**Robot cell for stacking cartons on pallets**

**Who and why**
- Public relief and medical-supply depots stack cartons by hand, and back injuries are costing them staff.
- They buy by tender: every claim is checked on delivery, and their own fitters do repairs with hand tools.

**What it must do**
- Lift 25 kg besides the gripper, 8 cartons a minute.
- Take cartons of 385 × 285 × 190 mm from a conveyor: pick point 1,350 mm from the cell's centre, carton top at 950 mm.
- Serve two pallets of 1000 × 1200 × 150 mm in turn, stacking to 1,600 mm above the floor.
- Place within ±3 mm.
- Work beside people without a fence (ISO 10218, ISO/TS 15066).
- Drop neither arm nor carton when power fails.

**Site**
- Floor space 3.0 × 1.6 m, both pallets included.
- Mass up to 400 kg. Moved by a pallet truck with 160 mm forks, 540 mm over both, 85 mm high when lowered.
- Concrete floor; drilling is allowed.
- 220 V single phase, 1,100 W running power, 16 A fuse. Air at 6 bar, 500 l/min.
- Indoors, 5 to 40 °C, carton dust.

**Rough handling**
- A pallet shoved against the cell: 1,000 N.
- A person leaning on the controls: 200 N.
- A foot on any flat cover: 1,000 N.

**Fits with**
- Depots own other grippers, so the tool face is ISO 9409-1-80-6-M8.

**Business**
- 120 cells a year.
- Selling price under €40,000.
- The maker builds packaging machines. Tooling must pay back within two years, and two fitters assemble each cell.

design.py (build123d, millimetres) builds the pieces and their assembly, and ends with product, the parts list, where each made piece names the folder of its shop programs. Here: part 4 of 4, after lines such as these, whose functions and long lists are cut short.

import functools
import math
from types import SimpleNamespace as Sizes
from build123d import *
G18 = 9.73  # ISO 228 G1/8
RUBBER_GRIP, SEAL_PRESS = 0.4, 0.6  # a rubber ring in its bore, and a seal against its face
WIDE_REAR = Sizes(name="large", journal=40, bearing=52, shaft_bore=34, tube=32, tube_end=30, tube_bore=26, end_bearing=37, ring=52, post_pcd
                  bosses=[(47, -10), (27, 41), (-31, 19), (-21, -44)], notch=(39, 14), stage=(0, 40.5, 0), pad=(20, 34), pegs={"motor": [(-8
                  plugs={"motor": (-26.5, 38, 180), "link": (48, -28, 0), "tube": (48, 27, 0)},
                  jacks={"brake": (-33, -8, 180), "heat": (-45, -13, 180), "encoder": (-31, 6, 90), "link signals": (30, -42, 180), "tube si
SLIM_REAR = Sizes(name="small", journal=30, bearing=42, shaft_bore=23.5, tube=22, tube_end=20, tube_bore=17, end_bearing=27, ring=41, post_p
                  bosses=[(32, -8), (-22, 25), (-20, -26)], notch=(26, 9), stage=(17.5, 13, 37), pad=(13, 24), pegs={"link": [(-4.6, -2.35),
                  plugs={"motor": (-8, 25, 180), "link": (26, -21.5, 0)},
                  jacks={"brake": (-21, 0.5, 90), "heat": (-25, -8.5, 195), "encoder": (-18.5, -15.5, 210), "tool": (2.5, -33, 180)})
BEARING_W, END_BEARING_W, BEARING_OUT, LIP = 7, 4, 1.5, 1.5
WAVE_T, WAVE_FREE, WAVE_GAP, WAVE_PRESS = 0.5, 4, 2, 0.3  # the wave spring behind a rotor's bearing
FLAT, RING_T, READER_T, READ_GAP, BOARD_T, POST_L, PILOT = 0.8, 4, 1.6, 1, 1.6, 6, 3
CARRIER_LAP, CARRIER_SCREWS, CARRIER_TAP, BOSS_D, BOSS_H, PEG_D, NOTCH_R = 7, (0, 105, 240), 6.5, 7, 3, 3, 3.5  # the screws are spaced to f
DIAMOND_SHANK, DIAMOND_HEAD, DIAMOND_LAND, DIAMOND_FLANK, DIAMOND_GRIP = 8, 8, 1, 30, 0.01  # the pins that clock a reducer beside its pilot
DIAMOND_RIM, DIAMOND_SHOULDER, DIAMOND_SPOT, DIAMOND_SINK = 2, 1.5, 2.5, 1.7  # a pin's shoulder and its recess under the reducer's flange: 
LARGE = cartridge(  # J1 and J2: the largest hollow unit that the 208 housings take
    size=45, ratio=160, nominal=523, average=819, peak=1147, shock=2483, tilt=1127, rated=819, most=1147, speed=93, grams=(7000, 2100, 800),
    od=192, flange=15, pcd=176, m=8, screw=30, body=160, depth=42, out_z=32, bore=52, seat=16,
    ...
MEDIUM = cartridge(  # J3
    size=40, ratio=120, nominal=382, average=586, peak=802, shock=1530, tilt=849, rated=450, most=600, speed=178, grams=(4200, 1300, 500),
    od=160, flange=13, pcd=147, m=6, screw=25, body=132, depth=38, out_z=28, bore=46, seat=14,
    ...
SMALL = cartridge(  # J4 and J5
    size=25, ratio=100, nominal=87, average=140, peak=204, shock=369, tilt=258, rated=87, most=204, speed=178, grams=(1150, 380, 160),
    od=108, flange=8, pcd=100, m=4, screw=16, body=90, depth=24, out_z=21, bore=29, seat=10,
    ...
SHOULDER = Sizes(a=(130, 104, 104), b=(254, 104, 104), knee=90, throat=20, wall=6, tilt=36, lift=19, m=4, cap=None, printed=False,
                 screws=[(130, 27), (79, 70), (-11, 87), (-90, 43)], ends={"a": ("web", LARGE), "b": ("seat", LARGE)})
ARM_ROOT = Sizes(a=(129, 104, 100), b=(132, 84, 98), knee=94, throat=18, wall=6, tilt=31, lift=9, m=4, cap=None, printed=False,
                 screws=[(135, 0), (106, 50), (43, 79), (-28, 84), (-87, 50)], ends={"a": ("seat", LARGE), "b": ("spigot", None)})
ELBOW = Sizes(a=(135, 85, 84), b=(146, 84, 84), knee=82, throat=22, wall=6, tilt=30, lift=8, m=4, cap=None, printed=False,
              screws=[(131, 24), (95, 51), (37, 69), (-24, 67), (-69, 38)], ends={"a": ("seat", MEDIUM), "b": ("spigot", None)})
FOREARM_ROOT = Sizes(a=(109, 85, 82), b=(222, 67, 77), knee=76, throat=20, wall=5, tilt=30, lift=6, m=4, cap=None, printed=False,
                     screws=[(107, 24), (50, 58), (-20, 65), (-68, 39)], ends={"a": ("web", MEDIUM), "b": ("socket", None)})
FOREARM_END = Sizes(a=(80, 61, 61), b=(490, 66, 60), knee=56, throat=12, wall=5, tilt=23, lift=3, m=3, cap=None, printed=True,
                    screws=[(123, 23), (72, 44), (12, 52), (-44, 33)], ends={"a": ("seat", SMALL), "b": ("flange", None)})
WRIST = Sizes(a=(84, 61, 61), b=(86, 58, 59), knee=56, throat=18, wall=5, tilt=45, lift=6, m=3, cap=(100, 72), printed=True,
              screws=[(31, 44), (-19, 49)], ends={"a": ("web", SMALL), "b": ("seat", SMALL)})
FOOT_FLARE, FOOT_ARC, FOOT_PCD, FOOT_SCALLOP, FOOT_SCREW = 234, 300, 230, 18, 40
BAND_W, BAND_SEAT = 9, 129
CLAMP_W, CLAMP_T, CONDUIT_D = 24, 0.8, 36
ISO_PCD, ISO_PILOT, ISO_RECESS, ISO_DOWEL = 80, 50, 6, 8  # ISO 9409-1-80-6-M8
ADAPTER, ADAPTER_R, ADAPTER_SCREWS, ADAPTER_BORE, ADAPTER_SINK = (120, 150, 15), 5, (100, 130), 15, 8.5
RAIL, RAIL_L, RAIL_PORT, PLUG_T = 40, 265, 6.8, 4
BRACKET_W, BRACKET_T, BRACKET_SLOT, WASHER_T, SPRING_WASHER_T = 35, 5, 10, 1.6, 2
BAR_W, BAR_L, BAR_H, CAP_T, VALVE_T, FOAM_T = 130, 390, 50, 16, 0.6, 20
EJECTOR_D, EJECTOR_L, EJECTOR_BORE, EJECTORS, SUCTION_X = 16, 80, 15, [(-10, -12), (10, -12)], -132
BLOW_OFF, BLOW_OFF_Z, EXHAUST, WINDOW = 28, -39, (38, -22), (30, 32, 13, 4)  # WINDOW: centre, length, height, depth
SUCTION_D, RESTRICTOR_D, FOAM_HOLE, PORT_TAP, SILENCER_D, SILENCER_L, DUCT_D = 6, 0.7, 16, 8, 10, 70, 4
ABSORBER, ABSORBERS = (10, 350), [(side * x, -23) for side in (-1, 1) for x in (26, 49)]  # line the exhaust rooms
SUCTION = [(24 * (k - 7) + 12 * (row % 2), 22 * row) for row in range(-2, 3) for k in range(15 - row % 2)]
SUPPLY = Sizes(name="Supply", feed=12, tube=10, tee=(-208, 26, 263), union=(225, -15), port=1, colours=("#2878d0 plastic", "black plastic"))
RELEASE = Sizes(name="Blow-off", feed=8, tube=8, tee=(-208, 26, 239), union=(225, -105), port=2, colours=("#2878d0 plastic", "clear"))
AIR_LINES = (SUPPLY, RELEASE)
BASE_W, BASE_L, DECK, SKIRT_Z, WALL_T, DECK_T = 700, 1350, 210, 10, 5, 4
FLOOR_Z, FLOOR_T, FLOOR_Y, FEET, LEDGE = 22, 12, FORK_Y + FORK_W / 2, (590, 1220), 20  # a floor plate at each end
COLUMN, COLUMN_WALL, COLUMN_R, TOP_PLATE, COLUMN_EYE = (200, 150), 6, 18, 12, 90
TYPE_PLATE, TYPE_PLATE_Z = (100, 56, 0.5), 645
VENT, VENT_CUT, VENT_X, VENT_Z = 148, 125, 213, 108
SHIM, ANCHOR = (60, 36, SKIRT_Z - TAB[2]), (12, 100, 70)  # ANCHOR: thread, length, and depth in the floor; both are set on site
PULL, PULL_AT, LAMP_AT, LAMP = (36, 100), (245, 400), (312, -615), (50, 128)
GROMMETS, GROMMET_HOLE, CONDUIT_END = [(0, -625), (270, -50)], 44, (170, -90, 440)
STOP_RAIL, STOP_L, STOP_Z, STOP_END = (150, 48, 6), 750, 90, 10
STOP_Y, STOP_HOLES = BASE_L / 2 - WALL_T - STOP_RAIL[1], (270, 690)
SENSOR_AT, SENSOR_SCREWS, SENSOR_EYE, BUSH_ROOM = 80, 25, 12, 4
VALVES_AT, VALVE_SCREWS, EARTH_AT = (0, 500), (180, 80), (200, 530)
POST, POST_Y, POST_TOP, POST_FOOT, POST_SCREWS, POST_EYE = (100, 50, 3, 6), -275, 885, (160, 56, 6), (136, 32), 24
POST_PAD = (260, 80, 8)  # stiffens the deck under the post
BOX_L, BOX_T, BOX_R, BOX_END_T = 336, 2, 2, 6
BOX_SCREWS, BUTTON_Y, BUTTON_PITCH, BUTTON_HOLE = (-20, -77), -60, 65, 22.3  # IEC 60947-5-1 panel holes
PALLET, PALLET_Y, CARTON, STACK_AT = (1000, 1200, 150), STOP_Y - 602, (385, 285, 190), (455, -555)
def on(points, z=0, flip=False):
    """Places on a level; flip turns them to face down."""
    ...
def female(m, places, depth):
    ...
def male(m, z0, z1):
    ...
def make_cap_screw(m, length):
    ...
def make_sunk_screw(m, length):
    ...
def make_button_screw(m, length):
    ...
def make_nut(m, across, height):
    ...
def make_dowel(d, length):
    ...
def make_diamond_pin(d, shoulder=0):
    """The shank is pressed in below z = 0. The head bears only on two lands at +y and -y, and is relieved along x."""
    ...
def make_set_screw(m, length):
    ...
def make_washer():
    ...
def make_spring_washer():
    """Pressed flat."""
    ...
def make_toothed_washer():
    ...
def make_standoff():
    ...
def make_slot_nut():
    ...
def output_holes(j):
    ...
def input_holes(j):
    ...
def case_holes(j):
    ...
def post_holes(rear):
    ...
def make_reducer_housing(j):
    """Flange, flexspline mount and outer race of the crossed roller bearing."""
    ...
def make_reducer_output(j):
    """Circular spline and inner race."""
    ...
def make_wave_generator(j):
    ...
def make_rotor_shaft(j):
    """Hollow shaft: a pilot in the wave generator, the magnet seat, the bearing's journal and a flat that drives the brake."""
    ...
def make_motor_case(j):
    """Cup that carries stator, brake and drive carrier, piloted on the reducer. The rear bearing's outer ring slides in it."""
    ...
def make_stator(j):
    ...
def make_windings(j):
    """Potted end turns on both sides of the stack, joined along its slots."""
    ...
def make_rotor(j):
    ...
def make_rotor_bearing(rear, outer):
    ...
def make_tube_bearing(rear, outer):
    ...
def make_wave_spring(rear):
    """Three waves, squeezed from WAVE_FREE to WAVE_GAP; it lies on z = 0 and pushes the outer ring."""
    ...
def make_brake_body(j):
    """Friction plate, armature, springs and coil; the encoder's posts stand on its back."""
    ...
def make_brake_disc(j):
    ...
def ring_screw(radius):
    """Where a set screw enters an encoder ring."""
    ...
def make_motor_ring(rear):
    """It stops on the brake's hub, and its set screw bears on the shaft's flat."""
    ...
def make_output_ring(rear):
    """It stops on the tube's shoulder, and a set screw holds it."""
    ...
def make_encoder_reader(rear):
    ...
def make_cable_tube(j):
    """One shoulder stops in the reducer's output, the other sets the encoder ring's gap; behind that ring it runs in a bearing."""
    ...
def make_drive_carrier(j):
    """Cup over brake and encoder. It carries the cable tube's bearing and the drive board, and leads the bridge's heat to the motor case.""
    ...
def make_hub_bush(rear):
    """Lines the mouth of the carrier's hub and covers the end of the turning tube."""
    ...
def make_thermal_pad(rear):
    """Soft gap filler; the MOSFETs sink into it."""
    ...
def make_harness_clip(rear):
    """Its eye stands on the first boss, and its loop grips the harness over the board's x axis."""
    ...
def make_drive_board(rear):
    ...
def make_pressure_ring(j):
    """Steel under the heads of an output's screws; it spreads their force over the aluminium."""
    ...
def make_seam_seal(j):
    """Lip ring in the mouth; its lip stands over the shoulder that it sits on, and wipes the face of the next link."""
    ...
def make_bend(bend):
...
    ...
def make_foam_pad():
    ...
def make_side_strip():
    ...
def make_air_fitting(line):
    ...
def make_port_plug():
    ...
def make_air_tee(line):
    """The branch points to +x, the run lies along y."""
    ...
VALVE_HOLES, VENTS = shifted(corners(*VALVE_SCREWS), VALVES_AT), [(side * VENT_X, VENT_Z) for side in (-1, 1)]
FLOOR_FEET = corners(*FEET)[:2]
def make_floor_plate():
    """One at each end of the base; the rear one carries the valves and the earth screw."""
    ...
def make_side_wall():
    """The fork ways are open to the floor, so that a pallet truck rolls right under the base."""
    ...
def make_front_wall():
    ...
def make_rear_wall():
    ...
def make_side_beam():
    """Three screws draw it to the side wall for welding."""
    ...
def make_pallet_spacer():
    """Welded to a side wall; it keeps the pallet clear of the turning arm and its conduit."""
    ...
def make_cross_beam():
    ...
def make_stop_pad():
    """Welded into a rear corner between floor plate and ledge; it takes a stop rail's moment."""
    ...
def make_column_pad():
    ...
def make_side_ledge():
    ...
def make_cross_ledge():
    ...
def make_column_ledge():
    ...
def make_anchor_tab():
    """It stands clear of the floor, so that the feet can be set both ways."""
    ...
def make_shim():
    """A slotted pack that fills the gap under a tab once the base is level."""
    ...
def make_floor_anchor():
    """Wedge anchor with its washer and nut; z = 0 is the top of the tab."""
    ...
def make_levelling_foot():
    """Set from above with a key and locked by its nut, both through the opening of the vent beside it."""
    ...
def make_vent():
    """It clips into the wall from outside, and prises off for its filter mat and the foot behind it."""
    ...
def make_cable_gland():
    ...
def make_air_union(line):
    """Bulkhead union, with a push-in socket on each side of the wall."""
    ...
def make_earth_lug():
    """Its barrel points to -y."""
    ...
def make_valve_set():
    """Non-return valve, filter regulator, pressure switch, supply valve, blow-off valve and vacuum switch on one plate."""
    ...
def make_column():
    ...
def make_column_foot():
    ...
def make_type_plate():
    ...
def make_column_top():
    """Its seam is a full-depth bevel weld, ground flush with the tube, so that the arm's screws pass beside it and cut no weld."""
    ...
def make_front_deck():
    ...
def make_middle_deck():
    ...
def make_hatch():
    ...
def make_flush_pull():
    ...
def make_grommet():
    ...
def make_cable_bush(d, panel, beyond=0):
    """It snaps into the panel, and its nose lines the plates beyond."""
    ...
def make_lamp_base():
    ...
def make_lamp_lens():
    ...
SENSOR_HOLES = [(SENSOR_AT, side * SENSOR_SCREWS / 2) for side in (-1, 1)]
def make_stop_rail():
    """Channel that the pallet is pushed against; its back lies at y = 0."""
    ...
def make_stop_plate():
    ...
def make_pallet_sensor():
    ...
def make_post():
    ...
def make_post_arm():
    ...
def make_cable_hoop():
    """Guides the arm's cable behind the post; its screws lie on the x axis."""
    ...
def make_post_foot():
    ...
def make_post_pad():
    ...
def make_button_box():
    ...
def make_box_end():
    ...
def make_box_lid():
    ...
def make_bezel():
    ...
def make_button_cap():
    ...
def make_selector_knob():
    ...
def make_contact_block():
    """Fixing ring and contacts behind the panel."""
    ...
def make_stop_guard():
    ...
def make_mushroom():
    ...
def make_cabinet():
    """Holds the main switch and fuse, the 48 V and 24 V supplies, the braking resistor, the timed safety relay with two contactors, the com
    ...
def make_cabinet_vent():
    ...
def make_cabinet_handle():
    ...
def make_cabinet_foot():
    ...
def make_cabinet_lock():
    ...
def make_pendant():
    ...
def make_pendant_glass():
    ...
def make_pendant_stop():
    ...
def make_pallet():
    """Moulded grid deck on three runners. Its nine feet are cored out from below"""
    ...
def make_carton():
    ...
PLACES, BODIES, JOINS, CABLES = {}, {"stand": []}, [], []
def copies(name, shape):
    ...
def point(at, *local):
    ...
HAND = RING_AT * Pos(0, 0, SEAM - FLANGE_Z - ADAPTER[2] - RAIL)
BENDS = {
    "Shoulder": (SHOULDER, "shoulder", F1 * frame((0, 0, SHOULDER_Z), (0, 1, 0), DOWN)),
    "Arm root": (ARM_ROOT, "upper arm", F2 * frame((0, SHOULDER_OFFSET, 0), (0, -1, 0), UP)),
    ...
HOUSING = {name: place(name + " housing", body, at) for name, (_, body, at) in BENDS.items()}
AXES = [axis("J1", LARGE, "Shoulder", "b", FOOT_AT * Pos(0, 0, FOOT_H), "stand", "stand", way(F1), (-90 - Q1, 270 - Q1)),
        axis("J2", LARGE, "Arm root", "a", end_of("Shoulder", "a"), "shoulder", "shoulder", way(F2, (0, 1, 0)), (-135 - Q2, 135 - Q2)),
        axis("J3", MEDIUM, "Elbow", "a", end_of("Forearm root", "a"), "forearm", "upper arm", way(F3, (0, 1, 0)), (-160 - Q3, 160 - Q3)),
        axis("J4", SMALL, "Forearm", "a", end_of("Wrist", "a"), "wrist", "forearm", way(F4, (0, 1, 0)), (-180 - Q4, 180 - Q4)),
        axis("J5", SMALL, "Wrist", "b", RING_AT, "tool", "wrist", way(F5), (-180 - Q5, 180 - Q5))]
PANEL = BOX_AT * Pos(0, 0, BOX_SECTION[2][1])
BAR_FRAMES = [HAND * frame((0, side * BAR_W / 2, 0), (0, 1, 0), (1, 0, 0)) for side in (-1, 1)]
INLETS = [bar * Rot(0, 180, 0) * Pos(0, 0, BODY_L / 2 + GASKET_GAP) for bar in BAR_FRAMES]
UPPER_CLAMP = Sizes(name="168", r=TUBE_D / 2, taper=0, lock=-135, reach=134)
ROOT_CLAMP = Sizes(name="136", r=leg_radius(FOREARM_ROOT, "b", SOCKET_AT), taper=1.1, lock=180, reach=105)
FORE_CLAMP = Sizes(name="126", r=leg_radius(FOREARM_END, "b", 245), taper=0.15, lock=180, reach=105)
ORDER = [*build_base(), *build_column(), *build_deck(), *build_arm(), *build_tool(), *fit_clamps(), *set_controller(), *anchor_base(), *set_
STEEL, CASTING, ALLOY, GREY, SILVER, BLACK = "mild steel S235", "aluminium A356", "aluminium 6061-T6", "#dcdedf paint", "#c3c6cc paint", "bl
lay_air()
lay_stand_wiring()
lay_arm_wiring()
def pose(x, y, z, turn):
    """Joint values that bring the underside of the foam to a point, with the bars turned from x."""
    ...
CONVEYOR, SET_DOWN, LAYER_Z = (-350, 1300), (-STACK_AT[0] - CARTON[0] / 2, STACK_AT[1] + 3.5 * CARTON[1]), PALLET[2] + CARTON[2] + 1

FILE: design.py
EXHAUST_MOUTH = point(INLETS[0], *EXHAUSTS[0], CAP_T - WINDOW[3] - 3)


# ================================================================ the pieces
def made(name, material, finish, **more):
    return {name: {"folder": name.lower().replace(" ", "_"), "material": material, "finish": finish, **more}}


def bought(name, what, finish, material, grams, *threads, **more):
    return {name: {"bought": what, "finish": finish, "material": material, "grams": grams, **({"threads": sum(threads, [])} if threads else {}), **more}}


# These are A2-70. The foot's four M10 are zinc-plated class 8.8, drawn to 15 kN. The other cap screws are black class 12.9, the sunk and button screws 10.9; all that move with the arm have thread locker.
# Drawn to 32 kN on M10, 20 on M8 and 7.5 on M5, the outputs grip to 2880, 1580 and 260 N m; under the pressure rings the aluminium bears 110 MPa at most.
BRIGHT_SCREWS = ("Cap screw M8x16", "Cap screw M8x20", "Cap screw M4x25", "Sunk screw M4x12", "Sunk screw M6x20", "Sunk screw M3x12", "Sunk screw M2.5x8", "Button screw M4x8")


def pieces():
    table = {}
    for name in ("Floor plate", "Side wall", "Front wall", "Rear wall", "Side beam", "Pallet spacer", "Cross beam", "Column pad", "Side ledge", "Cross ledge", "Column ledge", "Anchor tab", "Stop pad", "Stop rail", "Stop plate",
                 "Column foot", "Column", "Column top", "Front deck", "Middle deck", "Hatch", "Post pad", "Post foot", "Post", "Post arm", "Cable hoop", "Button box", "Box end", "Box lid"):
        table |= made(name, STEEL, GREY)
    table["Floor plate"]["threads"] = female(16, on(FLOOR_FEET, FLOOR_T), FLOOR_T) + female(5, on(VALVE_HOLES, FLOOR_T), FLOOR_T) + female(6, on([EARTH_AT], FLOOR_T), FLOOR_T)
    for name in BENDS:
        table |= made(name + " housing", CASTING, SILVER) | made(name + " cover", "PA12" if BENDS[name][0].printed else "PC-ABS", SILVER) | made(name + " gasket", "rubber EPDM", "dark grey rubber")
    for name, material, finish in (("Foot", CASTING, SILVER), ("Upper arm tube", ALLOY, SILVER), ("Forearm collar", ALLOY, SILVER), ("Tool ring", ALLOY, "chrome"), ("Tool flange", ALLOY, "aluminium"),
                                   ("Adapter plate", ALLOY, "aluminium"), ("Cross rail", "aluminium 6063-T6", "aluminium"), ("Bar body", "aluminium 6063-T6", "aluminium"), ("Inlet cap", ALLOY, "#17869e paint"),
                                   ("Closed cap", ALLOY, "#17869e paint"), ("Cap gasket", "rubber NBR", "black rubber"), ("Valve plate", "aluminium 5052-H32", "aluminium"), ("Foam pad", "foam", "black foam"),
                                   ("Side strip", "rubber EPDM", "black rubber")):
        table |= made(name, material, finish)
    for j in (LARGE, MEDIUM, SMALL):
        n, reducer = j.size, (f"hollow strain wave reducer unit size {j.size}, high torque, {j.ratio}:1, {j.nominal} N m rated at 2000 rpm, {j.average} N m average, {j.peak} N m repeated peak, "
                              f"{j.shock} N m momentary, crossed roller output for {j.tilt} N m of tilt")
        motor = f"frameless servo motor {j.stator} x {j.stack} with winding sensor, 48 V, {j.torque} N m, {j.kt} N m/A, {j.watts} W"
        brake = f"hollow-shaft spring-applied brake {j.brake} x {j.brake_l}, 48 V {j.brake_watts} W, {j.brake_torque} N m"
        table |= bought(f"Reducer {n} housing", reducer, "blackened steel", "alloy steel 42CrMo4", j.grams[0], female(j.case_m, on(case_holes(j), -j.depth, True), 12))
        table |= bought(f"Reducer {n} output", reducer, "steel", "alloy steel 42CrMo4", j.grams[1], female(j.out_m, on(output_holes(j), j.out_z), 2 * j.out_m))
        table |= bought(f"Reducer {n} wave generator", reducer, "steel", "alloy steel 42CrMo4", j.grams[2], female(j.in_m, on(input_holes(j), j.z_in, True), 9))
        table |= bought(f"Stator {n}", motor, "dark grey paint", STEEL, j.motor_grams[0]) | bought(f"Stator {n} windings", motor, "copper", "copper", j.motor_grams[1]) | bought(f"Rotor {n}", motor, "nickel", STEEL, j.motor_grams[2])
        table |= bought(f"Brake {n} body", brake, "zinc steel", STEEL, j.brake_grams[0], female(3, on(post_holes(j.rear), j.z_brake, True), 7.5)) | bought(f"Brake {n} disc", brake, "dark grey plastic", STEEL, j.brake_grams[1])
        pin = f"hardened diamond locating pin {j.dowel}, press-fit shank p6 x {DIAMOND_SHANK}, head e7 x {DIAMOND_HEAD} with {DIAMOND_LAND} mm lands"
        table |= bought(f"Diamond pin {j.dowel}", pin, "steel", "bearing steel 100Cr6", round(0.08 * j.dowel ** 2, 1))
        table |= bought(f"Shouldered diamond pin {j.dowel}", f"{pin}, shoulder {j.dowel + DIAMOND_RIM} x {DIAMOND_SHOULDER}", "steel", "bearing steel 100Cr6", round(0.1 * j.dowel ** 2, 1))
        table |= bought(f"Seam seal {n}", f"axial lip seal {j.seal} x 5, NBR", "black rubber", "rubber NBR", round(j.od / 14))
        table |= made(f"Rotor shaft {n}", "steel C45", "steel") | made(f"Motor case {n}", ALLOY, "aluminium") | made(f"Cable tube {n}", ALLOY, "aluminium")
        table |= made(f"Drive carrier {n}", ALLOY, "aluminium") | made(f"Pressure ring {n}", STEEL, "zinc steel")
    for r, number, end_number in ((WIDE_REAR, 6808, 6706), (SLIM_REAR, 6806, 6704)):
        bearing, encoder = f"sealed deep groove ball bearing {number} C3, {r.journal} x {r.bearing} x {BEARING_W}", f"dual absolute magnetic ring encoder {r.ring}, 19 bit, 5 V"
        end_bearing, set_hole = f"sealed thin-section ball bearing {end_number}, {r.tube_end} x {r.end_bearing} x {END_BEARING_W}", [ring_screw(r.ring / 2)]
        table |= bought(f"Bearing {r.name} inner ring", bearing, "steel", "bearing steel 100Cr6", 15) | bought(f"Bearing {r.name} outer ring", bearing, "steel", "bearing steel 100Cr6", 17)
        table |= bought(f"Tube bearing {r.name} inner ring", end_bearing, "steel", "bearing steel 100Cr6", 3.5) | bought(f"Tube bearing {r.name} outer ring", end_bearing, "steel", "bearing steel 100Cr6", 3)
        table |= bought(f"Wave spring {r.name}", f"wave spring washer for a {r.bearing} bore, {WAVE_T} thick, {WAVE_FREE} free, 75 N at {WAVE_GAP}", "steel", "spring steel", 1.6, flexible=True)
        table |= bought(f"Encoder {r.name} reader", encoder, "green plastic", "FR4", 10) | made(f"Drive board {r.name}", "FR4", "green plastic")
        table |= bought(f"Encoder {r.name} motor ring", encoder, "dark grey plastic", STEEL, 20, female(2.5, set_hole, (r.ring - r.journal) / 2 + FLAT))
        table |= bought(f"Encoder {r.name} output ring", encoder, "dark grey plastic", STEEL, 30, female(2.5, set_hole, (r.ring - r.tube_end) / 2))
        table |= bought(f"Hub bush {r.name}", f"press-in nylon bush for a {r.end_bearing - 2} mm hole", "white plastic", "PA6", 2)
        table |= bought(f"Harness clip {r.name}", f"nylon P-clip {r.harness} mm, hole M3", "white plastic", "PA6", 0.6)
        table |= bought(f"Thermal pad {r.name}", "soft thermal gap pad {} x {} x {}, 5 W/m K".format(*r.pad, BOSS_H), "#8fa6c4 rubber", "silicone", round(0.003 * BOSS_H * math.prod(r.pad)))
    for clamp in (UPPER_CLAMP, ROOT_CLAMP, FORE_CLAMP):
        what = f"T-bolt band clamp {clamp.name} with rubber liner and holder for conduit {CONDUIT_D}"
        table |= bought(f"Clamp {clamp.name} liner", what, "black rubber", "rubber EPDM", 45) | bought(f"Clamp {clamp.name} band", what, "stainless steel", "stainless spring steel 301", 48, flexible=True)
        table |= bought(f"Clamp {clamp.name} lock", what, "stainless steel", "stainless steel 304", 45) | bought(f"Clamp {clamp.name} holder", what, BLACK, "PA6", 55)
    for name, what, body, head in (("Push button", "panel push button 22 mm, chrome bezel, 1 NO, 24 V", "chrome", BLACK), ("Selector", "panel selector 22 mm, 2 positions, 1 NO, 24 V", "chrome", BLACK),
                                   ("Emergency stop", "emergency stop button 22 mm with guard, 40 mm head, twist release, 2 NC", "#f0c020 plastic", "#c0281e plastic")):
        table |= bought(name + " body", what, body, "PA6", 18, male(22, 0, -14)) | bought(name + " head", what, head, "PA6", 6) | bought(name + " contacts", what, "grey plastic", "PA6", 25, female(22, [Pos(0, 0, -BOX_T)], 12))
    controller = "robot controller 220 V 1100 W and 3000 W peak, with main switch, 16 A fuse, timed safety relay and teach pendant, 48 V and 24 V out"
    for name, finish, material, grams in (("Controller cabinet", "#aeb2ba paint", STEEL, 14500), ("Controller foot", "black rubber", "rubber", 25), ("Controller handle", BLACK, "PA6", 110), ("Controller vent", "white plastic", "ABS", 60),
                                          ("Controller lock", "chrome", "zinc", 14), ("Pendant", "#e4e6ea plastic", "ABS", 850), ("Pendant glass", BLACK, "PC", 40), ("Pendant stop", "#c0281e plastic", "PA6", 20)):
        table |= bought(name, controller, finish, material, grams)
    lamp = "LED signal tower 50 mm, three colours, 24 V 2 W, M12 stud"
    for entry in (
            bought("Lamp base", lamp, BLACK, "PC", 40, male(12, 0, -20)), bought("Lamp lens", lamp, "white plastic", "PC", 110),
            bought("Levelling foot", "low machine foot M16 x 43, base 80, 800 kg", "zinc steel", STEEL, 380, male(16, 17, 60)),
            bought("Floor anchor", f"wedge anchor M{ANCHOR[0]} for concrete, set {ANCHOR[2]} deep, with nut and washer", "zinc steel", STEEL, 48),
            bought("Shim", "pack of slotted levelling shims {} x {}".format(*SHIM), "zinc steel", STEEL, 50),
            bought("Type plate", "self-adhesive aluminium plate {} x {}".format(*TYPE_PLATE), "#6f7d8c paint", "aluminium 5052-H32", 8),
            bought("Vent", f"louvred filter vent {VENT} x {VENT} with four catches", "#dcdedf plastic", "ABS", 170),
            bought("Mains gland", "black nylon gland M20 x 1.5 for a 10 mm cable", BLACK, "PA6", 13, male(20, 0, -8)),
            bought("Air inlet", f"push-in bulkhead air union M20 x 1.5 for {SUPPLY.feed} mm tube", "nickel", "brass", 55, male(20, 0, -24)),
            *(bought(line.name + " union", f"push-in bulkhead air union M20 x 1.5 for {line.feed} mm tube, black", BLACK, "PA6", 16, male(20, 0, -24)) for line in AIR_LINES),
            bought("Spring washer", "split spring washer DIN 127 B 8", "stainless steel", "stainless spring steel 301", 1.6),
            bought("Absorber", "self-adhesive acoustic foam strip {0} x {0}, {1} long".format(*ABSORBER), "grey foam", "foam", 1),
            bought("Earth lug", "crimp ring terminal 6 for a 4 mm2 earth wire", "tin", "copper", 3), bought("Toothed washer", "toothed lock washer DIN 6798 A 6.4", "zinc steel", "spring steel", 0.4),
            *(bought(line.name + " fitting", f"nickel-plated push-in air connector G1/8 for {line.tube} mm tube", "nickel", "brass", 2 * line.tube, male(G18, 0, -6)) for line in AIR_LINES),
            *(bought(line.name + " tee", f"push-in union tee for {line.tube} mm tube, branch {line.feed} mm", "white plastic", "PA6", 2 * line.feed) for line in AIR_LINES),
            bought("Port plug", "screw plug G1/8 x 6 with sealing ring, hexagon socket 5", "nickel", "brass", 6, male(G18, 0, -6)),
            bought("Valve set", "air service unit: inlet non-return valve, filter regulator, supply pressure switch, bistable 3/2 supply valve and normally shut 2/2 blow-off valve 24 V DC 3 W, vacuum switch", "aluminium", ALLOY, 1300),
            bought("Pallet sensor", "diffuse photoelectric sensor 36 x 22 x 20, 24 V, PNP", BLACK, "ABS", 25, female(3, on([(0, y) for _, y in SENSOR_HOLES]), 8)),
            bought("Grommet", f"rubber grommet for a {GROMMET_HOLE} mm hole, {DECK_T} mm panel", "black rubber", "rubber EPDM", 6),
            *(bought(name + " bush", f"nylon snap bush for a {d} mm hole", BLACK, "PA6", grams) for name, d, grams in (("Post", POST_EYE, 4), ("Box", POST_EYE, 1), ("Sensor", SENSOR_EYE, 1))),
            bought("Flush pull", f"snap-in flush pull {PULL[0]} x {PULL[1]}", BLACK, "ABS", 20),
            bought("Arm connector", "circular hybrid connector M25, 2 x 48 V 60 A and 6 signal contacts, with its plug", "nickel", "brass", 120, male(25, 0, -10)),
            bought("Collar seal", f"silicone sealing band {BAND_SEAT} x {BAND_W + 2 * SEAL_PRESS:g}", "#b0202a rubber", "silicone", 11),
            bought("Hand button", "flange-mount metal push button 12 mm, 1 NO, 24 V", "stainless steel", "stainless steel 304", 22),
            bought("Tool socket", "flange-mount M12 socket, 4 poles, 48 V 2 A and two inputs", "nickel", "brass", 20),
            bought("Standoff", f"brass board spacer M3, {POST_L} long, with a 6 mm stud", "brass", "brass", 1.6, male(3, 0, -6), female(3, [Pos(0, 0, POST_L)], POST_L - 1)),
            bought("Slot nut", "T-slot nut for profile, slot 8, M8", "zinc steel", STEEL, 9, female(8, [Pos(0, 0, -3)], 6)),
            bought("Bracket", f"die-cast gusset bracket {RAIL} x {RAIL} x {BRACKET_W} for slot 8 profile", "aluminium", "aluminium A380", 45),
            bought("Rail plug", f"end cap for profile {RAIL} x {RAIL}", BLACK, "PA6", 7),
            bought("Ejector", f"vacuum ejector cartridge {EJECTOR_D} x {EJECTOR_L}, 6 bar, 90 kPa, with non-return flaps", "white plastic", "PA6", 14),
            bought("Silencer", f"press-in through-flow pneumatic silencer {SILENCER_D} x {SILENCER_L}", "brass", "sintered bronze", 15),
            bought("Column strap", f"rubber band clamp for tube {COLUMN[0]} x {COLUMN[1]} with holder for conduit {CONDUIT_D}", "black rubber", "rubber EPDM", 120),
            bought("Pallet", "plastic grid pallet 1000 x 1200", "#2f7fd0 plastic", "HDPE", 14000, prop=True),
            bought("Carton", "carton {} x {} x {}".format(*CARTON), "#c49a74 paint", "card", 5000, prop=True)):
        table |= entry
    for name in PLACES:
        kind, _, size = name.rpartition(" ")
        standard = {"Cap screw": "ISO4762", "Sunk screw": "ISO10642", "Button screw": "ISO7380", "Set screw": "ISO4026", "Dowel": "ISO2338", "Nut": "ISO4032", "Washer": "ISO7089"}.get(kind)
        if standard:
            bright = kind in ("Dowel", "Nut", "Washer") or name in BRIGHT_SCREWS
            table[name] = {"bought": f"{standard} {size}", "finish": "stainless steel" if bright else "zinc steel" if name == f"Cap screw M10x{FOOT_SCREW}" else "blackened steel"}
    return table


def moved_by(a):
    return a.output if a.parent == a.body else a.body


if __name__ == "__main__":
    assembly = Compound(children=[
        *copies("Shoulder housing", make_bend(SHOULDER)),  # Shoulder housing
        *copies("Arm root housing", make_bend(ARM_ROOT)),  # Arm root housing
        *copies("Elbow housing", make_bend(ELBOW)),  # Elbow housing

        *copies("Forearm root housing", make_bend(FOREARM_ROOT)),  # Forearm root housing
        *copies("Forearm housing", make_bend(FOREARM_END)),  # Forearm housing
        *copies("Wrist housing", make_bend(WRIST)),  # Wrist housing
        *copies("Floor plate", make_floor_plate()),  # Floor plate
        *copies("Side wall", make_side_wall()),  # Side wall
        *copies("Front wall", make_front_wall()),  # Front wall
        *copies("Rear wall", make_rear_wall()),  # Rear wall
        *copies("Side beam", make_side_beam()),  # Side beam
        *copies("Pallet spacer", make_pallet_spacer()),  # Pallet spacer
        *copies("Cross beam", make_cross_beam()),  # Cross beam
        *copies("Column pad", make_column_pad()),  # Column pad
        *copies("Side ledge", make_side_ledge()),  # Side ledge
        *copies("Cross ledge", make_cross_ledge()),  # Cross ledge
        *copies("Column ledge", make_column_ledge()),  # Column ledge
        *copies("Anchor tab", make_anchor_tab()),  # Anchor tab
        *copies("Shim", make_shim()),  # Shim
        *copies("Floor anchor", make_floor_anchor()),  # Floor anchor
        *copies("Levelling foot", make_levelling_foot()),  # Levelling foot
        *copies("Vent", make_vent()),  # Vent
        *copies("Mains gland", make_cable_gland()),  # Mains gland
        *copies("Air inlet", make_air_union(SUPPLY)),  # Air inlet
        *copies("Valve set", make_valve_set()),  # Valve set
        *copies("Toothed washer", make_toothed_washer()),  # Toothed washer
        *copies("Earth lug", make_earth_lug()),  # Earth lug
        *copies("Stop pad", make_stop_pad()),  # Stop pad
        *copies("Stop rail", make_stop_rail()),  # Stop rail
        *copies("Stop plate", make_stop_plate()),  # Stop plate
        *copies("Pallet sensor", make_pallet_sensor()),  # Pallet sensor
        *copies("Sensor bush", make_cable_bush(SENSOR_EYE, WALL_T, STOP_END)),  # Sensor bush
        *copies("Column foot", make_column_foot()),  # Column foot
        *copies("Column", make_column()),  # Column
        *copies("Column top", make_column_top()),  # Column top
        *copies("Type plate", make_type_plate()),  # Type plate
        *copies("Front deck", make_front_deck()),  # Front deck
        *copies("Middle deck", make_middle_deck()),  # Middle deck
        *copies("Hatch", make_hatch()),  # Hatch
        *copies("Grommet", make_grommet()),  # Grommet
        *copies("Supply union", make_air_union(SUPPLY)),  # Supply union
        *copies("Blow-off union", make_air_union(RELEASE)),  # Blow-off union
        *copies("Flush pull", make_flush_pull()),  # Flush pull
        *copies("Post pad", make_post_pad()),  # Post pad
        *copies("Post foot", make_post_foot()),  # Post foot
        *copies("Post", make_post()),  # Post
        *copies("Post arm", make_post_arm()),  # Post arm
        *copies("Cable hoop", make_cable_hoop()),  # Cable hoop
        *copies("Button box", make_button_box()),  # Button box
        *copies("Box end", make_box_end()),  # Box end
        *copies("Box bush", make_cable_bush(POST_EYE, BOX_T)),  # Box bush
        *copies("Push button body", make_bezel()),  # Push button body
        *copies("Push button head", make_button_cap()),  # Push button head
        *copies("Push button contacts", make_contact_block()),  # Push button contacts
        *copies("Selector body", make_bezel()),  # Selector body
        *copies("Selector head", make_selector_knob()),  # Selector head
        *copies("Selector contacts", make_contact_block()),  # Selector contacts
        *copies("Emergency stop body", make_stop_guard()),  # Emergency stop body
        *copies("Emergency stop head", make_mushroom()),  # Emergency stop head
        *copies("Emergency stop contacts", make_contact_block()),  # Emergency stop contacts
        *copies("Box lid", make_box_lid()),  # Box lid
        *copies("Post bush", make_cable_bush(POST_EYE, POST_PAD[2], DECK_T + POST_FOOT[2])),  # Post bush
        *copies("Lamp base", make_lamp_base()),  # Lamp base
        *copies("Lamp lens", make_lamp_lens()),  # Lamp lens
        *copies("Foot", make_foot()),  # Foot
        *copies("Arm connector", make_arm_connector()),  # Arm connector
        *copies("Reducer 45 housing", make_reducer_housing(LARGE)),  # Reducer 45 housing
        *copies("Reducer 45 output", make_reducer_output(LARGE)),  # Reducer 45 output
        *copies("Reducer 45 wave generator", make_wave_generator(LARGE)),  # Reducer 45 wave generator
        *copies("Cable tube 45", make_cable_tube(LARGE)),  # Cable tube 45
        *copies("Rotor shaft 45", make_rotor_shaft(LARGE)),  # Rotor shaft 45
        *copies("Rotor 45", make_rotor(LARGE)),  # Rotor 45
        *copies("Motor case 45", make_motor_case(LARGE)),  # Motor case 45
        *copies("Stator 45", make_stator(LARGE)),  # Stator 45
        *copies("Stator 45 windings", make_windings(LARGE)),  # Stator 45 windings
        *copies("Bearing large inner ring", make_rotor_bearing(WIDE_REAR, outer=False)),  # Bearing large inner ring
        *copies("Bearing large outer ring", make_rotor_bearing(WIDE_REAR, outer=True)),  # Bearing large outer ring
        *copies("Wave spring large", make_wave_spring(WIDE_REAR)),  # Wave spring large
        *copies("Brake 45 body", make_brake_body(LARGE)),  # Brake 45 body
        *copies("Brake 45 disc", make_brake_disc(LARGE)),  # Brake 45 disc
        *copies("Drive carrier 45", make_drive_carrier(LARGE)),  # Drive carrier 45
        *copies("Encoder large motor ring", make_motor_ring(WIDE_REAR)),  # Encoder large motor ring
        *copies("Encoder large reader", make_encoder_reader(WIDE_REAR)),  # Encoder large reader
        *copies("Encoder large output ring", make_output_ring(WIDE_REAR)),  # Encoder large output ring
        *copies("Tube bearing large inner ring", make_tube_bearing(WIDE_REAR, outer=False)),  # Tube bearing large inner ring
        *copies("Tube bearing large outer ring", make_tube_bearing(WIDE_REAR, outer=True)),  # Tube bearing large outer ring
        *copies("Hub bush large", make_hub_bush(WIDE_REAR)),  # Hub bush large
        *copies("Thermal pad large", make_thermal_pad(WIDE_REAR)),  # Thermal pad large
        *copies("Standoff", make_standoff()),  # Standoff
        *copies("Drive board large", make_drive_board(WIDE_REAR)),  # Drive board large
        *copies("Harness clip large", make_harness_clip(WIDE_REAR)),  # Harness clip large
        *copies("Seam seal 45", make_seam_seal(LARGE)),  # Seam seal 45
        *copies("Pressure ring 45", make_pressure_ring(LARGE)),  # Pressure ring 45
        *copies("Upper arm tube", make_upper_arm_tube()),  # Upper arm tube
        *copies("Reducer 40 housing", make_reducer_housing(MEDIUM)),  # Reducer 40 housing
        *copies("Reducer 40 output", make_reducer_output(MEDIUM)),  # Reducer 40 output
        *copies("Reducer 40 wave generator", make_wave_generator(MEDIUM)),  # Reducer 40 wave generator
        *copies("Cable tube 40", make_cable_tube(MEDIUM)),  # Cable tube 40
        *copies("Rotor shaft 40", make_rotor_shaft(MEDIUM)),  # Rotor shaft 40
        *copies("Rotor 40", make_rotor(MEDIUM)),  # Rotor 40
        *copies("Motor case 40", make_motor_case(MEDIUM)),  # Motor case 40
        *copies("Stator 40", make_stator(MEDIUM)),  # Stator 40
        *copies("Stator 40 windings", make_windings(MEDIUM)),  # Stator 40 windings
        *copies("Brake 40 body", make_brake_body(MEDIUM)),  # Brake 40 body
        *copies("Brake 40 disc", make_brake_disc(MEDIUM)),  # Brake 40 disc
        *copies("Drive carrier 40", make_drive_carrier(MEDIUM)),  # Drive carrier 40
        *copies("Seam seal 40", make_seam_seal(MEDIUM)),  # Seam seal 40
        *copies("Pressure ring 40", make_pressure_ring(MEDIUM)),  # Pressure ring 40
        *copies("Forearm collar", make_forearm_collar()),  # Forearm collar
        *copies("Collar seal", make_collar_seal()),  # Collar seal
        *copies("Reducer 25 housing", make_reducer_housing(SMALL)),  # Reducer 25 housing
        *copies("Reducer 25 output", make_reducer_output(SMALL)),  # Reducer 25 output
        *copies("Reducer 25 wave generator", make_wave_generator(SMALL)),  # Reducer 25 wave generator
        *copies("Cable tube 25", make_cable_tube(SMALL)),  # Cable tube 25
        *copies("Rotor shaft 25", make_rotor_shaft(SMALL)),  # Rotor shaft 25
        *copies("Rotor 25", make_rotor(SMALL)),  # Rotor 25
        *copies("Motor case 25", make_motor_case(SMALL)),  # Motor case 25
        *copies("Stator 25", make_stator(SMALL)),  # Stator 25
        *copies("Stator 25 windings", make_windings(SMALL)),  # Stator 25 windings
        *copies("Bearing small inner ring", make_rotor_bearing(SLIM_REAR, outer=False)),  # Bearing small inner ring
        *copies("Bearing small outer ring", make_rotor_bearing(SLIM_REAR, outer=True)),  # Bearing small outer ring
        *copies("Wave spring small", make_wave_spring(SLIM_REAR)),  # Wave spring small
        *copies("Brake 25 body", make_brake_body(SMALL)),  # Brake 25 body
        *copies("Brake 25 disc", make_brake_disc(SMALL)),  # Brake 25 disc
        *copies("Drive carrier 25", make_drive_carrier(SMALL)),  # Drive carrier 25
        *copies("Encoder small motor ring", make_motor_ring(SLIM_REAR)),  # Encoder small motor ring
        *copies("Encoder small reader", make_encoder_reader(SLIM_REAR)),  # Encoder small reader
        *copies("Encoder small output ring", make_output_ring(SLIM_REAR)),  # Encoder small output ring
        *copies("Tube bearing small inner ring", make_tube_bearing(SLIM_REAR, outer=False)),  # Tube bearing small inner ring
        *copies("Tube bearing small outer ring", make_tube_bearing(SLIM_REAR, outer=True)),  # Tube bearing small outer ring
        *copies("Hub bush small", make_hub_bush(SLIM_REAR)),  # Hub bush small
        *copies("Thermal pad small", make_thermal_pad(SLIM_REAR)),  # Thermal pad small
        *copies("Drive board small", make_drive_board(SLIM_REAR)),  # Drive board small
        *copies("Harness clip small", make_harness_clip(SLIM_REAR)),  # Harness clip small
        *copies("Seam seal 25", make_seam_seal(SMALL)),  # Seam seal 25
        *copies("Pressure ring 25", make_pressure_ring(SMALL)),  # Pressure ring 25
        *copies("Tool ring", make_tool_ring()),  # Tool ring
        *copies("Hand button", make_hand_button()),  # Hand button
        *copies("Tool socket", make_tool_socket()),  # Tool socket
        *copies("Tool flange", make_tool_flange()),  # Tool flange
        *copies("Shoulder gasket", make_cover_gasket(SHOULDER)),  # Shoulder gasket
        *copies("Shoulder cover", make_cover(SHOULDER)),  # Shoulder cover
        *copies("Arm root gasket", make_cover_gasket(ARM_ROOT)),  # Arm root gasket
        *copies("Arm root cover", make_cover(ARM_ROOT)),  # Arm root cover
        *copies("Elbow gasket", make_cover_gasket(ELBOW)),  # Elbow gasket
        *copies("Elbow cover", make_cover(ELBOW)),  # Elbow cover
        *copies("Forearm root gasket", make_cover_gasket(FOREARM_ROOT)),  # Forearm root gasket
        *copies("Forearm root cover", make_cover(FOREARM_ROOT)),  # Forearm root cover
        *copies("Forearm gasket", make_cover_gasket(FOREARM_END)),  # Forearm gasket
        *copies("Forearm cover", make_cover(FOREARM_END)),  # Forearm cover
        *copies("Wrist gasket", make_cover_gasket(WRIST)),  # Wrist gasket
        *copies("Wrist cover", make_cover(WRIST)),  # Wrist cover
        *copies("Adapter plate", make_adapter_plate()),  # Adapter plate
        *copies("Bar body", make_bar_body()),  # Bar body
        *copies("Ejector", make_ejector()),  # Ejector
        *copies("Absorber", make_absorber()),  # Absorber
        *copies("Slot nut", make_slot_nut()),  # Slot nut
        *copies("Cap gasket", make_cap_gasket()),  # Cap gasket
        *copies("Inlet cap", make_inlet_cap()),  # Inlet cap
        *copies("Silencer", make_silencer()),  # Silencer
        *copies("Supply fitting", make_air_fitting(SUPPLY)),  # Supply fitting
        *copies("Blow-off fitting", make_air_fitting(RELEASE)),  # Blow-off fitting
        *copies("Port plug", make_port_plug()),  # Port plug
        *copies("Closed cap", make_closed_cap()),  # Closed cap
        *copies("Valve plate", make_valve_plate()),  # Valve plate
        *copies("Foam pad", make_foam_pad()),  # Foam pad
        *copies("Side strip", make_side_strip()),  # Side strip
        *copies("Cross rail", make_cross_rail()),  # Cross rail
        *copies("Rail plug", make_rail_plug()),  # Rail plug
        *copies("Bracket", make_bracket()),  # Bracket
        *copies("Column strap", make_column_strap()),  # Column strap
        *copies("Clamp 168 liner", make_clamp_liner(UPPER_CLAMP)),  # Clamp 168 liner
        *copies("Clamp 168 band", make_clamp_band(UPPER_CLAMP)),  # Clamp 168 band
        *copies("Clamp 168 lock", make_clamp_lock(UPPER_CLAMP)),  # Clamp 168 lock
        *copies("Clamp 168 holder", make_clamp_holder(UPPER_CLAMP)),  # Clamp 168 holder
        *copies("Clamp 136 liner", make_clamp_liner(ROOT_CLAMP)),  # Clamp 136 liner
        *copies("Clamp 136 band", make_clamp_band(ROOT_CLAMP)),  # Clamp 136 band
        *copies("Clamp 136 lock", make_clamp_lock(ROOT_CLAMP)),  # Clamp 136 lock
        *copies("Clamp 136 holder", make_clamp_holder(ROOT_CLAMP)),  # Clamp 136 holder
        *copies("Clamp 126 liner", make_clamp_liner(FORE_CLAMP)),  # Clamp 126 liner
        *copies("Clamp 126 band", make_clamp_band(FORE_CLAMP)),  # Clamp 126 band
        *copies("Clamp 126 lock", make_clamp_lock(FORE_CLAMP)),  # Clamp 126 lock
        *copies("Clamp 126 holder", make_clamp_holder(FORE_CLAMP)),  # Clamp 126 holder
        *copies("Supply tee", make_air_tee(SUPPLY)),  # Supply tee
        *copies("Blow-off tee", make_air_tee(RELEASE)),  # Blow-off tee
        *copies("Controller foot", make_cabinet_foot()),  # Controller foot
        *copies("Controller cabinet", make_cabinet()),  # Controller cabinet
        *copies("Controller handle", make_cabinet_handle()),  # Controller handle
        *copies("Controller vent", make_cabinet_vent()),  # Controller vent
        *copies("Controller lock", make_cabinet_lock()),  # Controller lock
        *copies("Pendant", make_pendant()),  # Pendant
        *copies("Pendant glass", make_pendant_glass()),  # Pendant glass
        *copies("Pendant stop", make_pendant_stop()),  # Pendant stop
        *copies("Pallet", make_pallet()),  # Pallet
        *copies("Carton", make_carton()),  # Carton
        *copies("Button screw M3x6", make_button_screw(3, 6)),  # Button screw M3x6
        *copies("Button screw M3x8", make_button_screw(3, 8)),  # Button screw M3x8
        *copies("Button screw M3x10", make_button_screw(3, 10)),  # Button screw M3x10
        *copies("Button screw M4x8", make_button_screw(4, 8)),  # Button screw M4x8
        *copies("Button screw M4x12", make_button_screw(4, 12)),  # Button screw M4x12
        *copies("Cap screw M3x10", make_cap_screw(3, 10)),  # Cap screw M3x10
        *copies("Cap screw M3x16", make_cap_screw(3, 16)),  # Cap screw M3x16
        *copies("Cap screw M4x10", make_cap_screw(4, 10)),  # Cap screw M4x10
        *copies("Cap screw M4x12", make_cap_screw(4, 12)),  # Cap screw M4x12
        *copies("Cap screw M4x16", make_cap_screw(4, 16)),  # Cap screw M4x16
        *copies("Cap screw M4x25", make_cap_screw(4, 25)),  # Cap screw M4x25
        *copies("Cap screw M5x12", make_cap_screw(5, 12)),  # Cap screw M5x12
        *copies("Cap screw M5x16", make_cap_screw(5, 16)),  # Cap screw M5x16
        *copies("Cap screw M5x20", make_cap_screw(5, 20)),  # Cap screw M5x20
        *copies("Cap screw M6x12", make_cap_screw(6, 12)),  # Cap screw M6x12
        *copies("Cap screw M6x25", make_cap_screw(6, 25)),  # Cap screw M6x25
        *copies("Cap screw M8x16", make_cap_screw(8, 16)),  # Cap screw M8x16
        *copies("Cap screw M8x20", make_cap_screw(8, 20)),  # Cap screw M8x20
        *copies("Cap screw M8x25", make_cap_screw(8, 25)),  # Cap screw M8x25
        *copies("Cap screw M8x30", make_cap_screw(8, 30)),  # Cap screw M8x30
        *copies("Cap screw M10x30", make_cap_screw(10, 30)),  # Cap screw M10x30
        *copies("Cap screw M10x40", make_cap_screw(10, 40)),  # Cap screw M10x40
        *copies("Cap screw M12x30", make_cap_screw(12, 30)),  # Cap screw M12x30
        *copies("Dowel 4x16", make_dowel(4, 16)),  # Dowel 4x16
        *copies("Dowel 5x12", make_dowel(5, 12)),  # Dowel 5x12
        *copies("Dowel 8x20", make_dowel(8, 20)),  # Dowel 8x20
        *copies("Dowel 10x30", make_dowel(10, 30)),  # Dowel 10x30
        *copies("Diamond pin 4", make_diamond_pin(4)),  # Diamond pin 4
        *copies("Diamond pin 6", make_diamond_pin(6)),  # Diamond pin 6
        *copies("Shouldered diamond pin 4", make_diamond_pin(4, DIAMOND_SHOULDER)),  # Shouldered diamond pin 4
        *copies("Shouldered diamond pin 6", make_diamond_pin(6, DIAMOND_SHOULDER)),  # Shouldered diamond pin 6
        *copies("Nut M12", make_nut(12, 18, 10.8)),  # Nut M12
        *copies("Nut M16", make_nut(16, 24, 14.8)),  # Nut M16
        *copies("Set screw M2.5x4", make_set_screw(2.5, 4)),  # Set screw M2.5x4
        *copies("Sunk screw M2.5x8", make_sunk_screw(2.5, 8)),  # Sunk screw M2.5x8
        *copies("Sunk screw M3x12", make_sunk_screw(3, 12)),  # Sunk screw M3x12
        *copies("Sunk screw M4x12", make_sunk_screw(4, 12)),  # Sunk screw M4x12
        *copies("Sunk screw M5x12", make_sunk_screw(5, 12)),  # Sunk screw M5x12
        *copies("Sunk screw M6x20", make_sunk_screw(6, 20)),  # Sunk screw M6x20
        *copies("Washer M8", make_washer()),  # Washer M8
        *copies("Spring washer", make_spring_washer()),  # Spring washer
    ])

    product = {
        "name": "Five-axis collaborative palletizing cell, 25 kg",
        "yearly": 120,
        "pieces": pieces(),
        "bodies": BODIES,
        "joins": JOINS,
        # The ranges are each joint's own. The controller also keeps the links clear of each other, of the stand and of the conduit, and so ends J4 near 127 degrees with these bars on
        "joints": [{"name": a.name, "type": "hinge", "on": a.parent, "moves": moved_by(a), "at": point(a.at), "axis": a.turns, "range": list(a.limits)} for a in AXES]
                  + [{"name": a.name + " rotor", "type": "hinge", "on": a.body, "moves": a.name + " rotor", "at": point(a.at), "axis": a.turns} for a in AXES],
        "couples": [{"follows": a.name + " rotor", "drive": a.name, "ratio": (a.j.ratio + 1) * (1 if a.parent == a.body else -1), "between": a.generator + (a.flange if a.parent == a.body else a.housing), "unit": True} for a in AXES],
        # The gears pass 75% of the motors' torque, and at full speed the windings make 43 V. Rated and peak currents are 34 and 48 A on J1 and J2, 36 and 48 A on J3, 7 and 16 A on J4 and J5.
        # Stretched level with 25 kg besides the bars, J2 holds 935 N m, which is also the tilt on J1, and J3 385. The motors bear that for good; the J2 reducer bears it as a repeated peak.
        # The controller lets the stretched, loaded arm down at 20 degrees a second at most, from which it stops in 55 mm; it feels a collision as the twist between a joint's two encoder rings.
        "drives": [{"joint": a.name, "by": a.stator + a.rotor, "rated": a.j.rated, "peak": a.j.most, "speed": a.j.speed, "brake": True} for a in AXES],
        "tools": [{"on": "Tool flange-1", "at": point(HAND, 0, 0, RAIL + ADAPTER[2]), "payload_kg": 25}],
        # 220 V, 5 A: rear gland to the controller's main switch and 16 A fuse. Its earth ends on the cabinet's stud, and a 4 mm2 wire leads from there to the earth screw of the base.
        # Motor rail, 48 V, 16 A and 55 A for 3 s, with a braking resistor: from the controller through two contactors, arm cable and foot connector, then from board to board. The cycle asks 500 W at most.
        # It feeds each motor through a six-MOSFET bridge. The J3 board gives J4 and J5 a 12 A fuse each, and the J5 board gives the tool socket a 2 A fuse; that board also reads the hand button.
        # Joints share their boards, so the wrist socket stays empty on J1 and J2, the tube sockets on J3, and the tool socket on J4.
        # LOGIC, 48 V, 0.6 A, always on: runs with the CAN bus to each board, for processor, winding sensor and encoder (5 V, SPI), each on a lead of its own.
        # SAFE, 48 V, 1.6 A: runs beside it to each brake coil, and lets the gate drivers have their supply.
        # Either emergency stop works on two channels: the drives brake the arm, and after 0.4 s the safety relay drops SAFE and the motor rail. If the power fails, the brakes close in 30 ms and the tool sinks 7 mm.
        # To free someone, the pendant's enabling key puts SAFE on without the motor rail, and the chosen joint's brake is pulsed open.
        # 24 V, 2 A: from the controller through the signal cable to the button box, both lamps, both pallet sensors, both valves and both air switches; the pendant has its own cable.
        # Air, 6 bar, 440 l/min: rear inlet, non-return valve, filter regulator and supply valve to the four ejectors. That valve keeps its place without power, so a stop doesn't drop the carton.
        # If the air fails, the ejectors' flaps shut the vacuum in, and the pressure switch has the carton set down.
        # The blow-off valve is shut at rest, and the vacuum switch reads the bars through its line. At 30 kPa the 146 cells hold 880 N.
        "cables": CABLES,
        "order": ORDER,
        "carries": [{"on": ["Bar body-1", "Bar body-2"], "newtons": 245}],
        "stands": False,
        "mounted": [name for name in BODIES["stand"] if name.startswith(("Floor anchor-", "Shim-"))],
        "beside": [name for name in BODIES["stand"] if name.startswith(("Pallet-", "Carton-"))],
        "show": [{"move": pose(*CONVEYOR, 950, 0), "seconds": 1.2}, {"move": pose(*CONVEYOR, 1100, 0), "seconds": 0.6}, {"move": pose(*SET_DOWN, 750, -180), "seconds": 1.9},
                 {"move": pose(*SET_DOWN, LAYER_Z + 100, -180), "seconds": 0.7}, {"move": pose(*SET_DOWN, LAYER_Z, -180), "seconds": 0.4}, {"move": pose(*SET_DOWN, 550, -180), "seconds": 0.5},
                 {"move": {a.name: 0 for a in AXES}, "seconds": 1.4}],
        "spec": {"grams": 330000, "volts": 220, "watts": 1100, "mates": [["Tool flange-1", f"PCD {ISO_PCD}"], ["Foot-1", f"PCD {FOOT_PCD}"]],
                 "loads": [{"on": "Button box-1", "newtons": 200, "way": [0, 1, 0], "at": point(PANEL, 0, BUTTON_Y, 0)}, {"on": "Stop rail-1", "newtons": 1000, "way": [0, 1, 0], "at": [-BASE_W / 2 - STOP_L, STOP_Y, STOP_Z]}],
                 "flows": [{"of": "air", "bar": 6, "in": point(INLETS[0] * CAP_TOP, *PORTS[SUPPLY.port], -3), "out": EXHAUST_MOUTH, "bore": 1.2},
                           {"of": "air", "bar": 0.9, "in": point(BAR_FRAMES[0] * BAR_FLOOR, *SUCTION[0], FOAM_T / 2), "out": EXHAUST_MOUTH, "bore": RESTRICTOR_D - 0.1}]},
    }
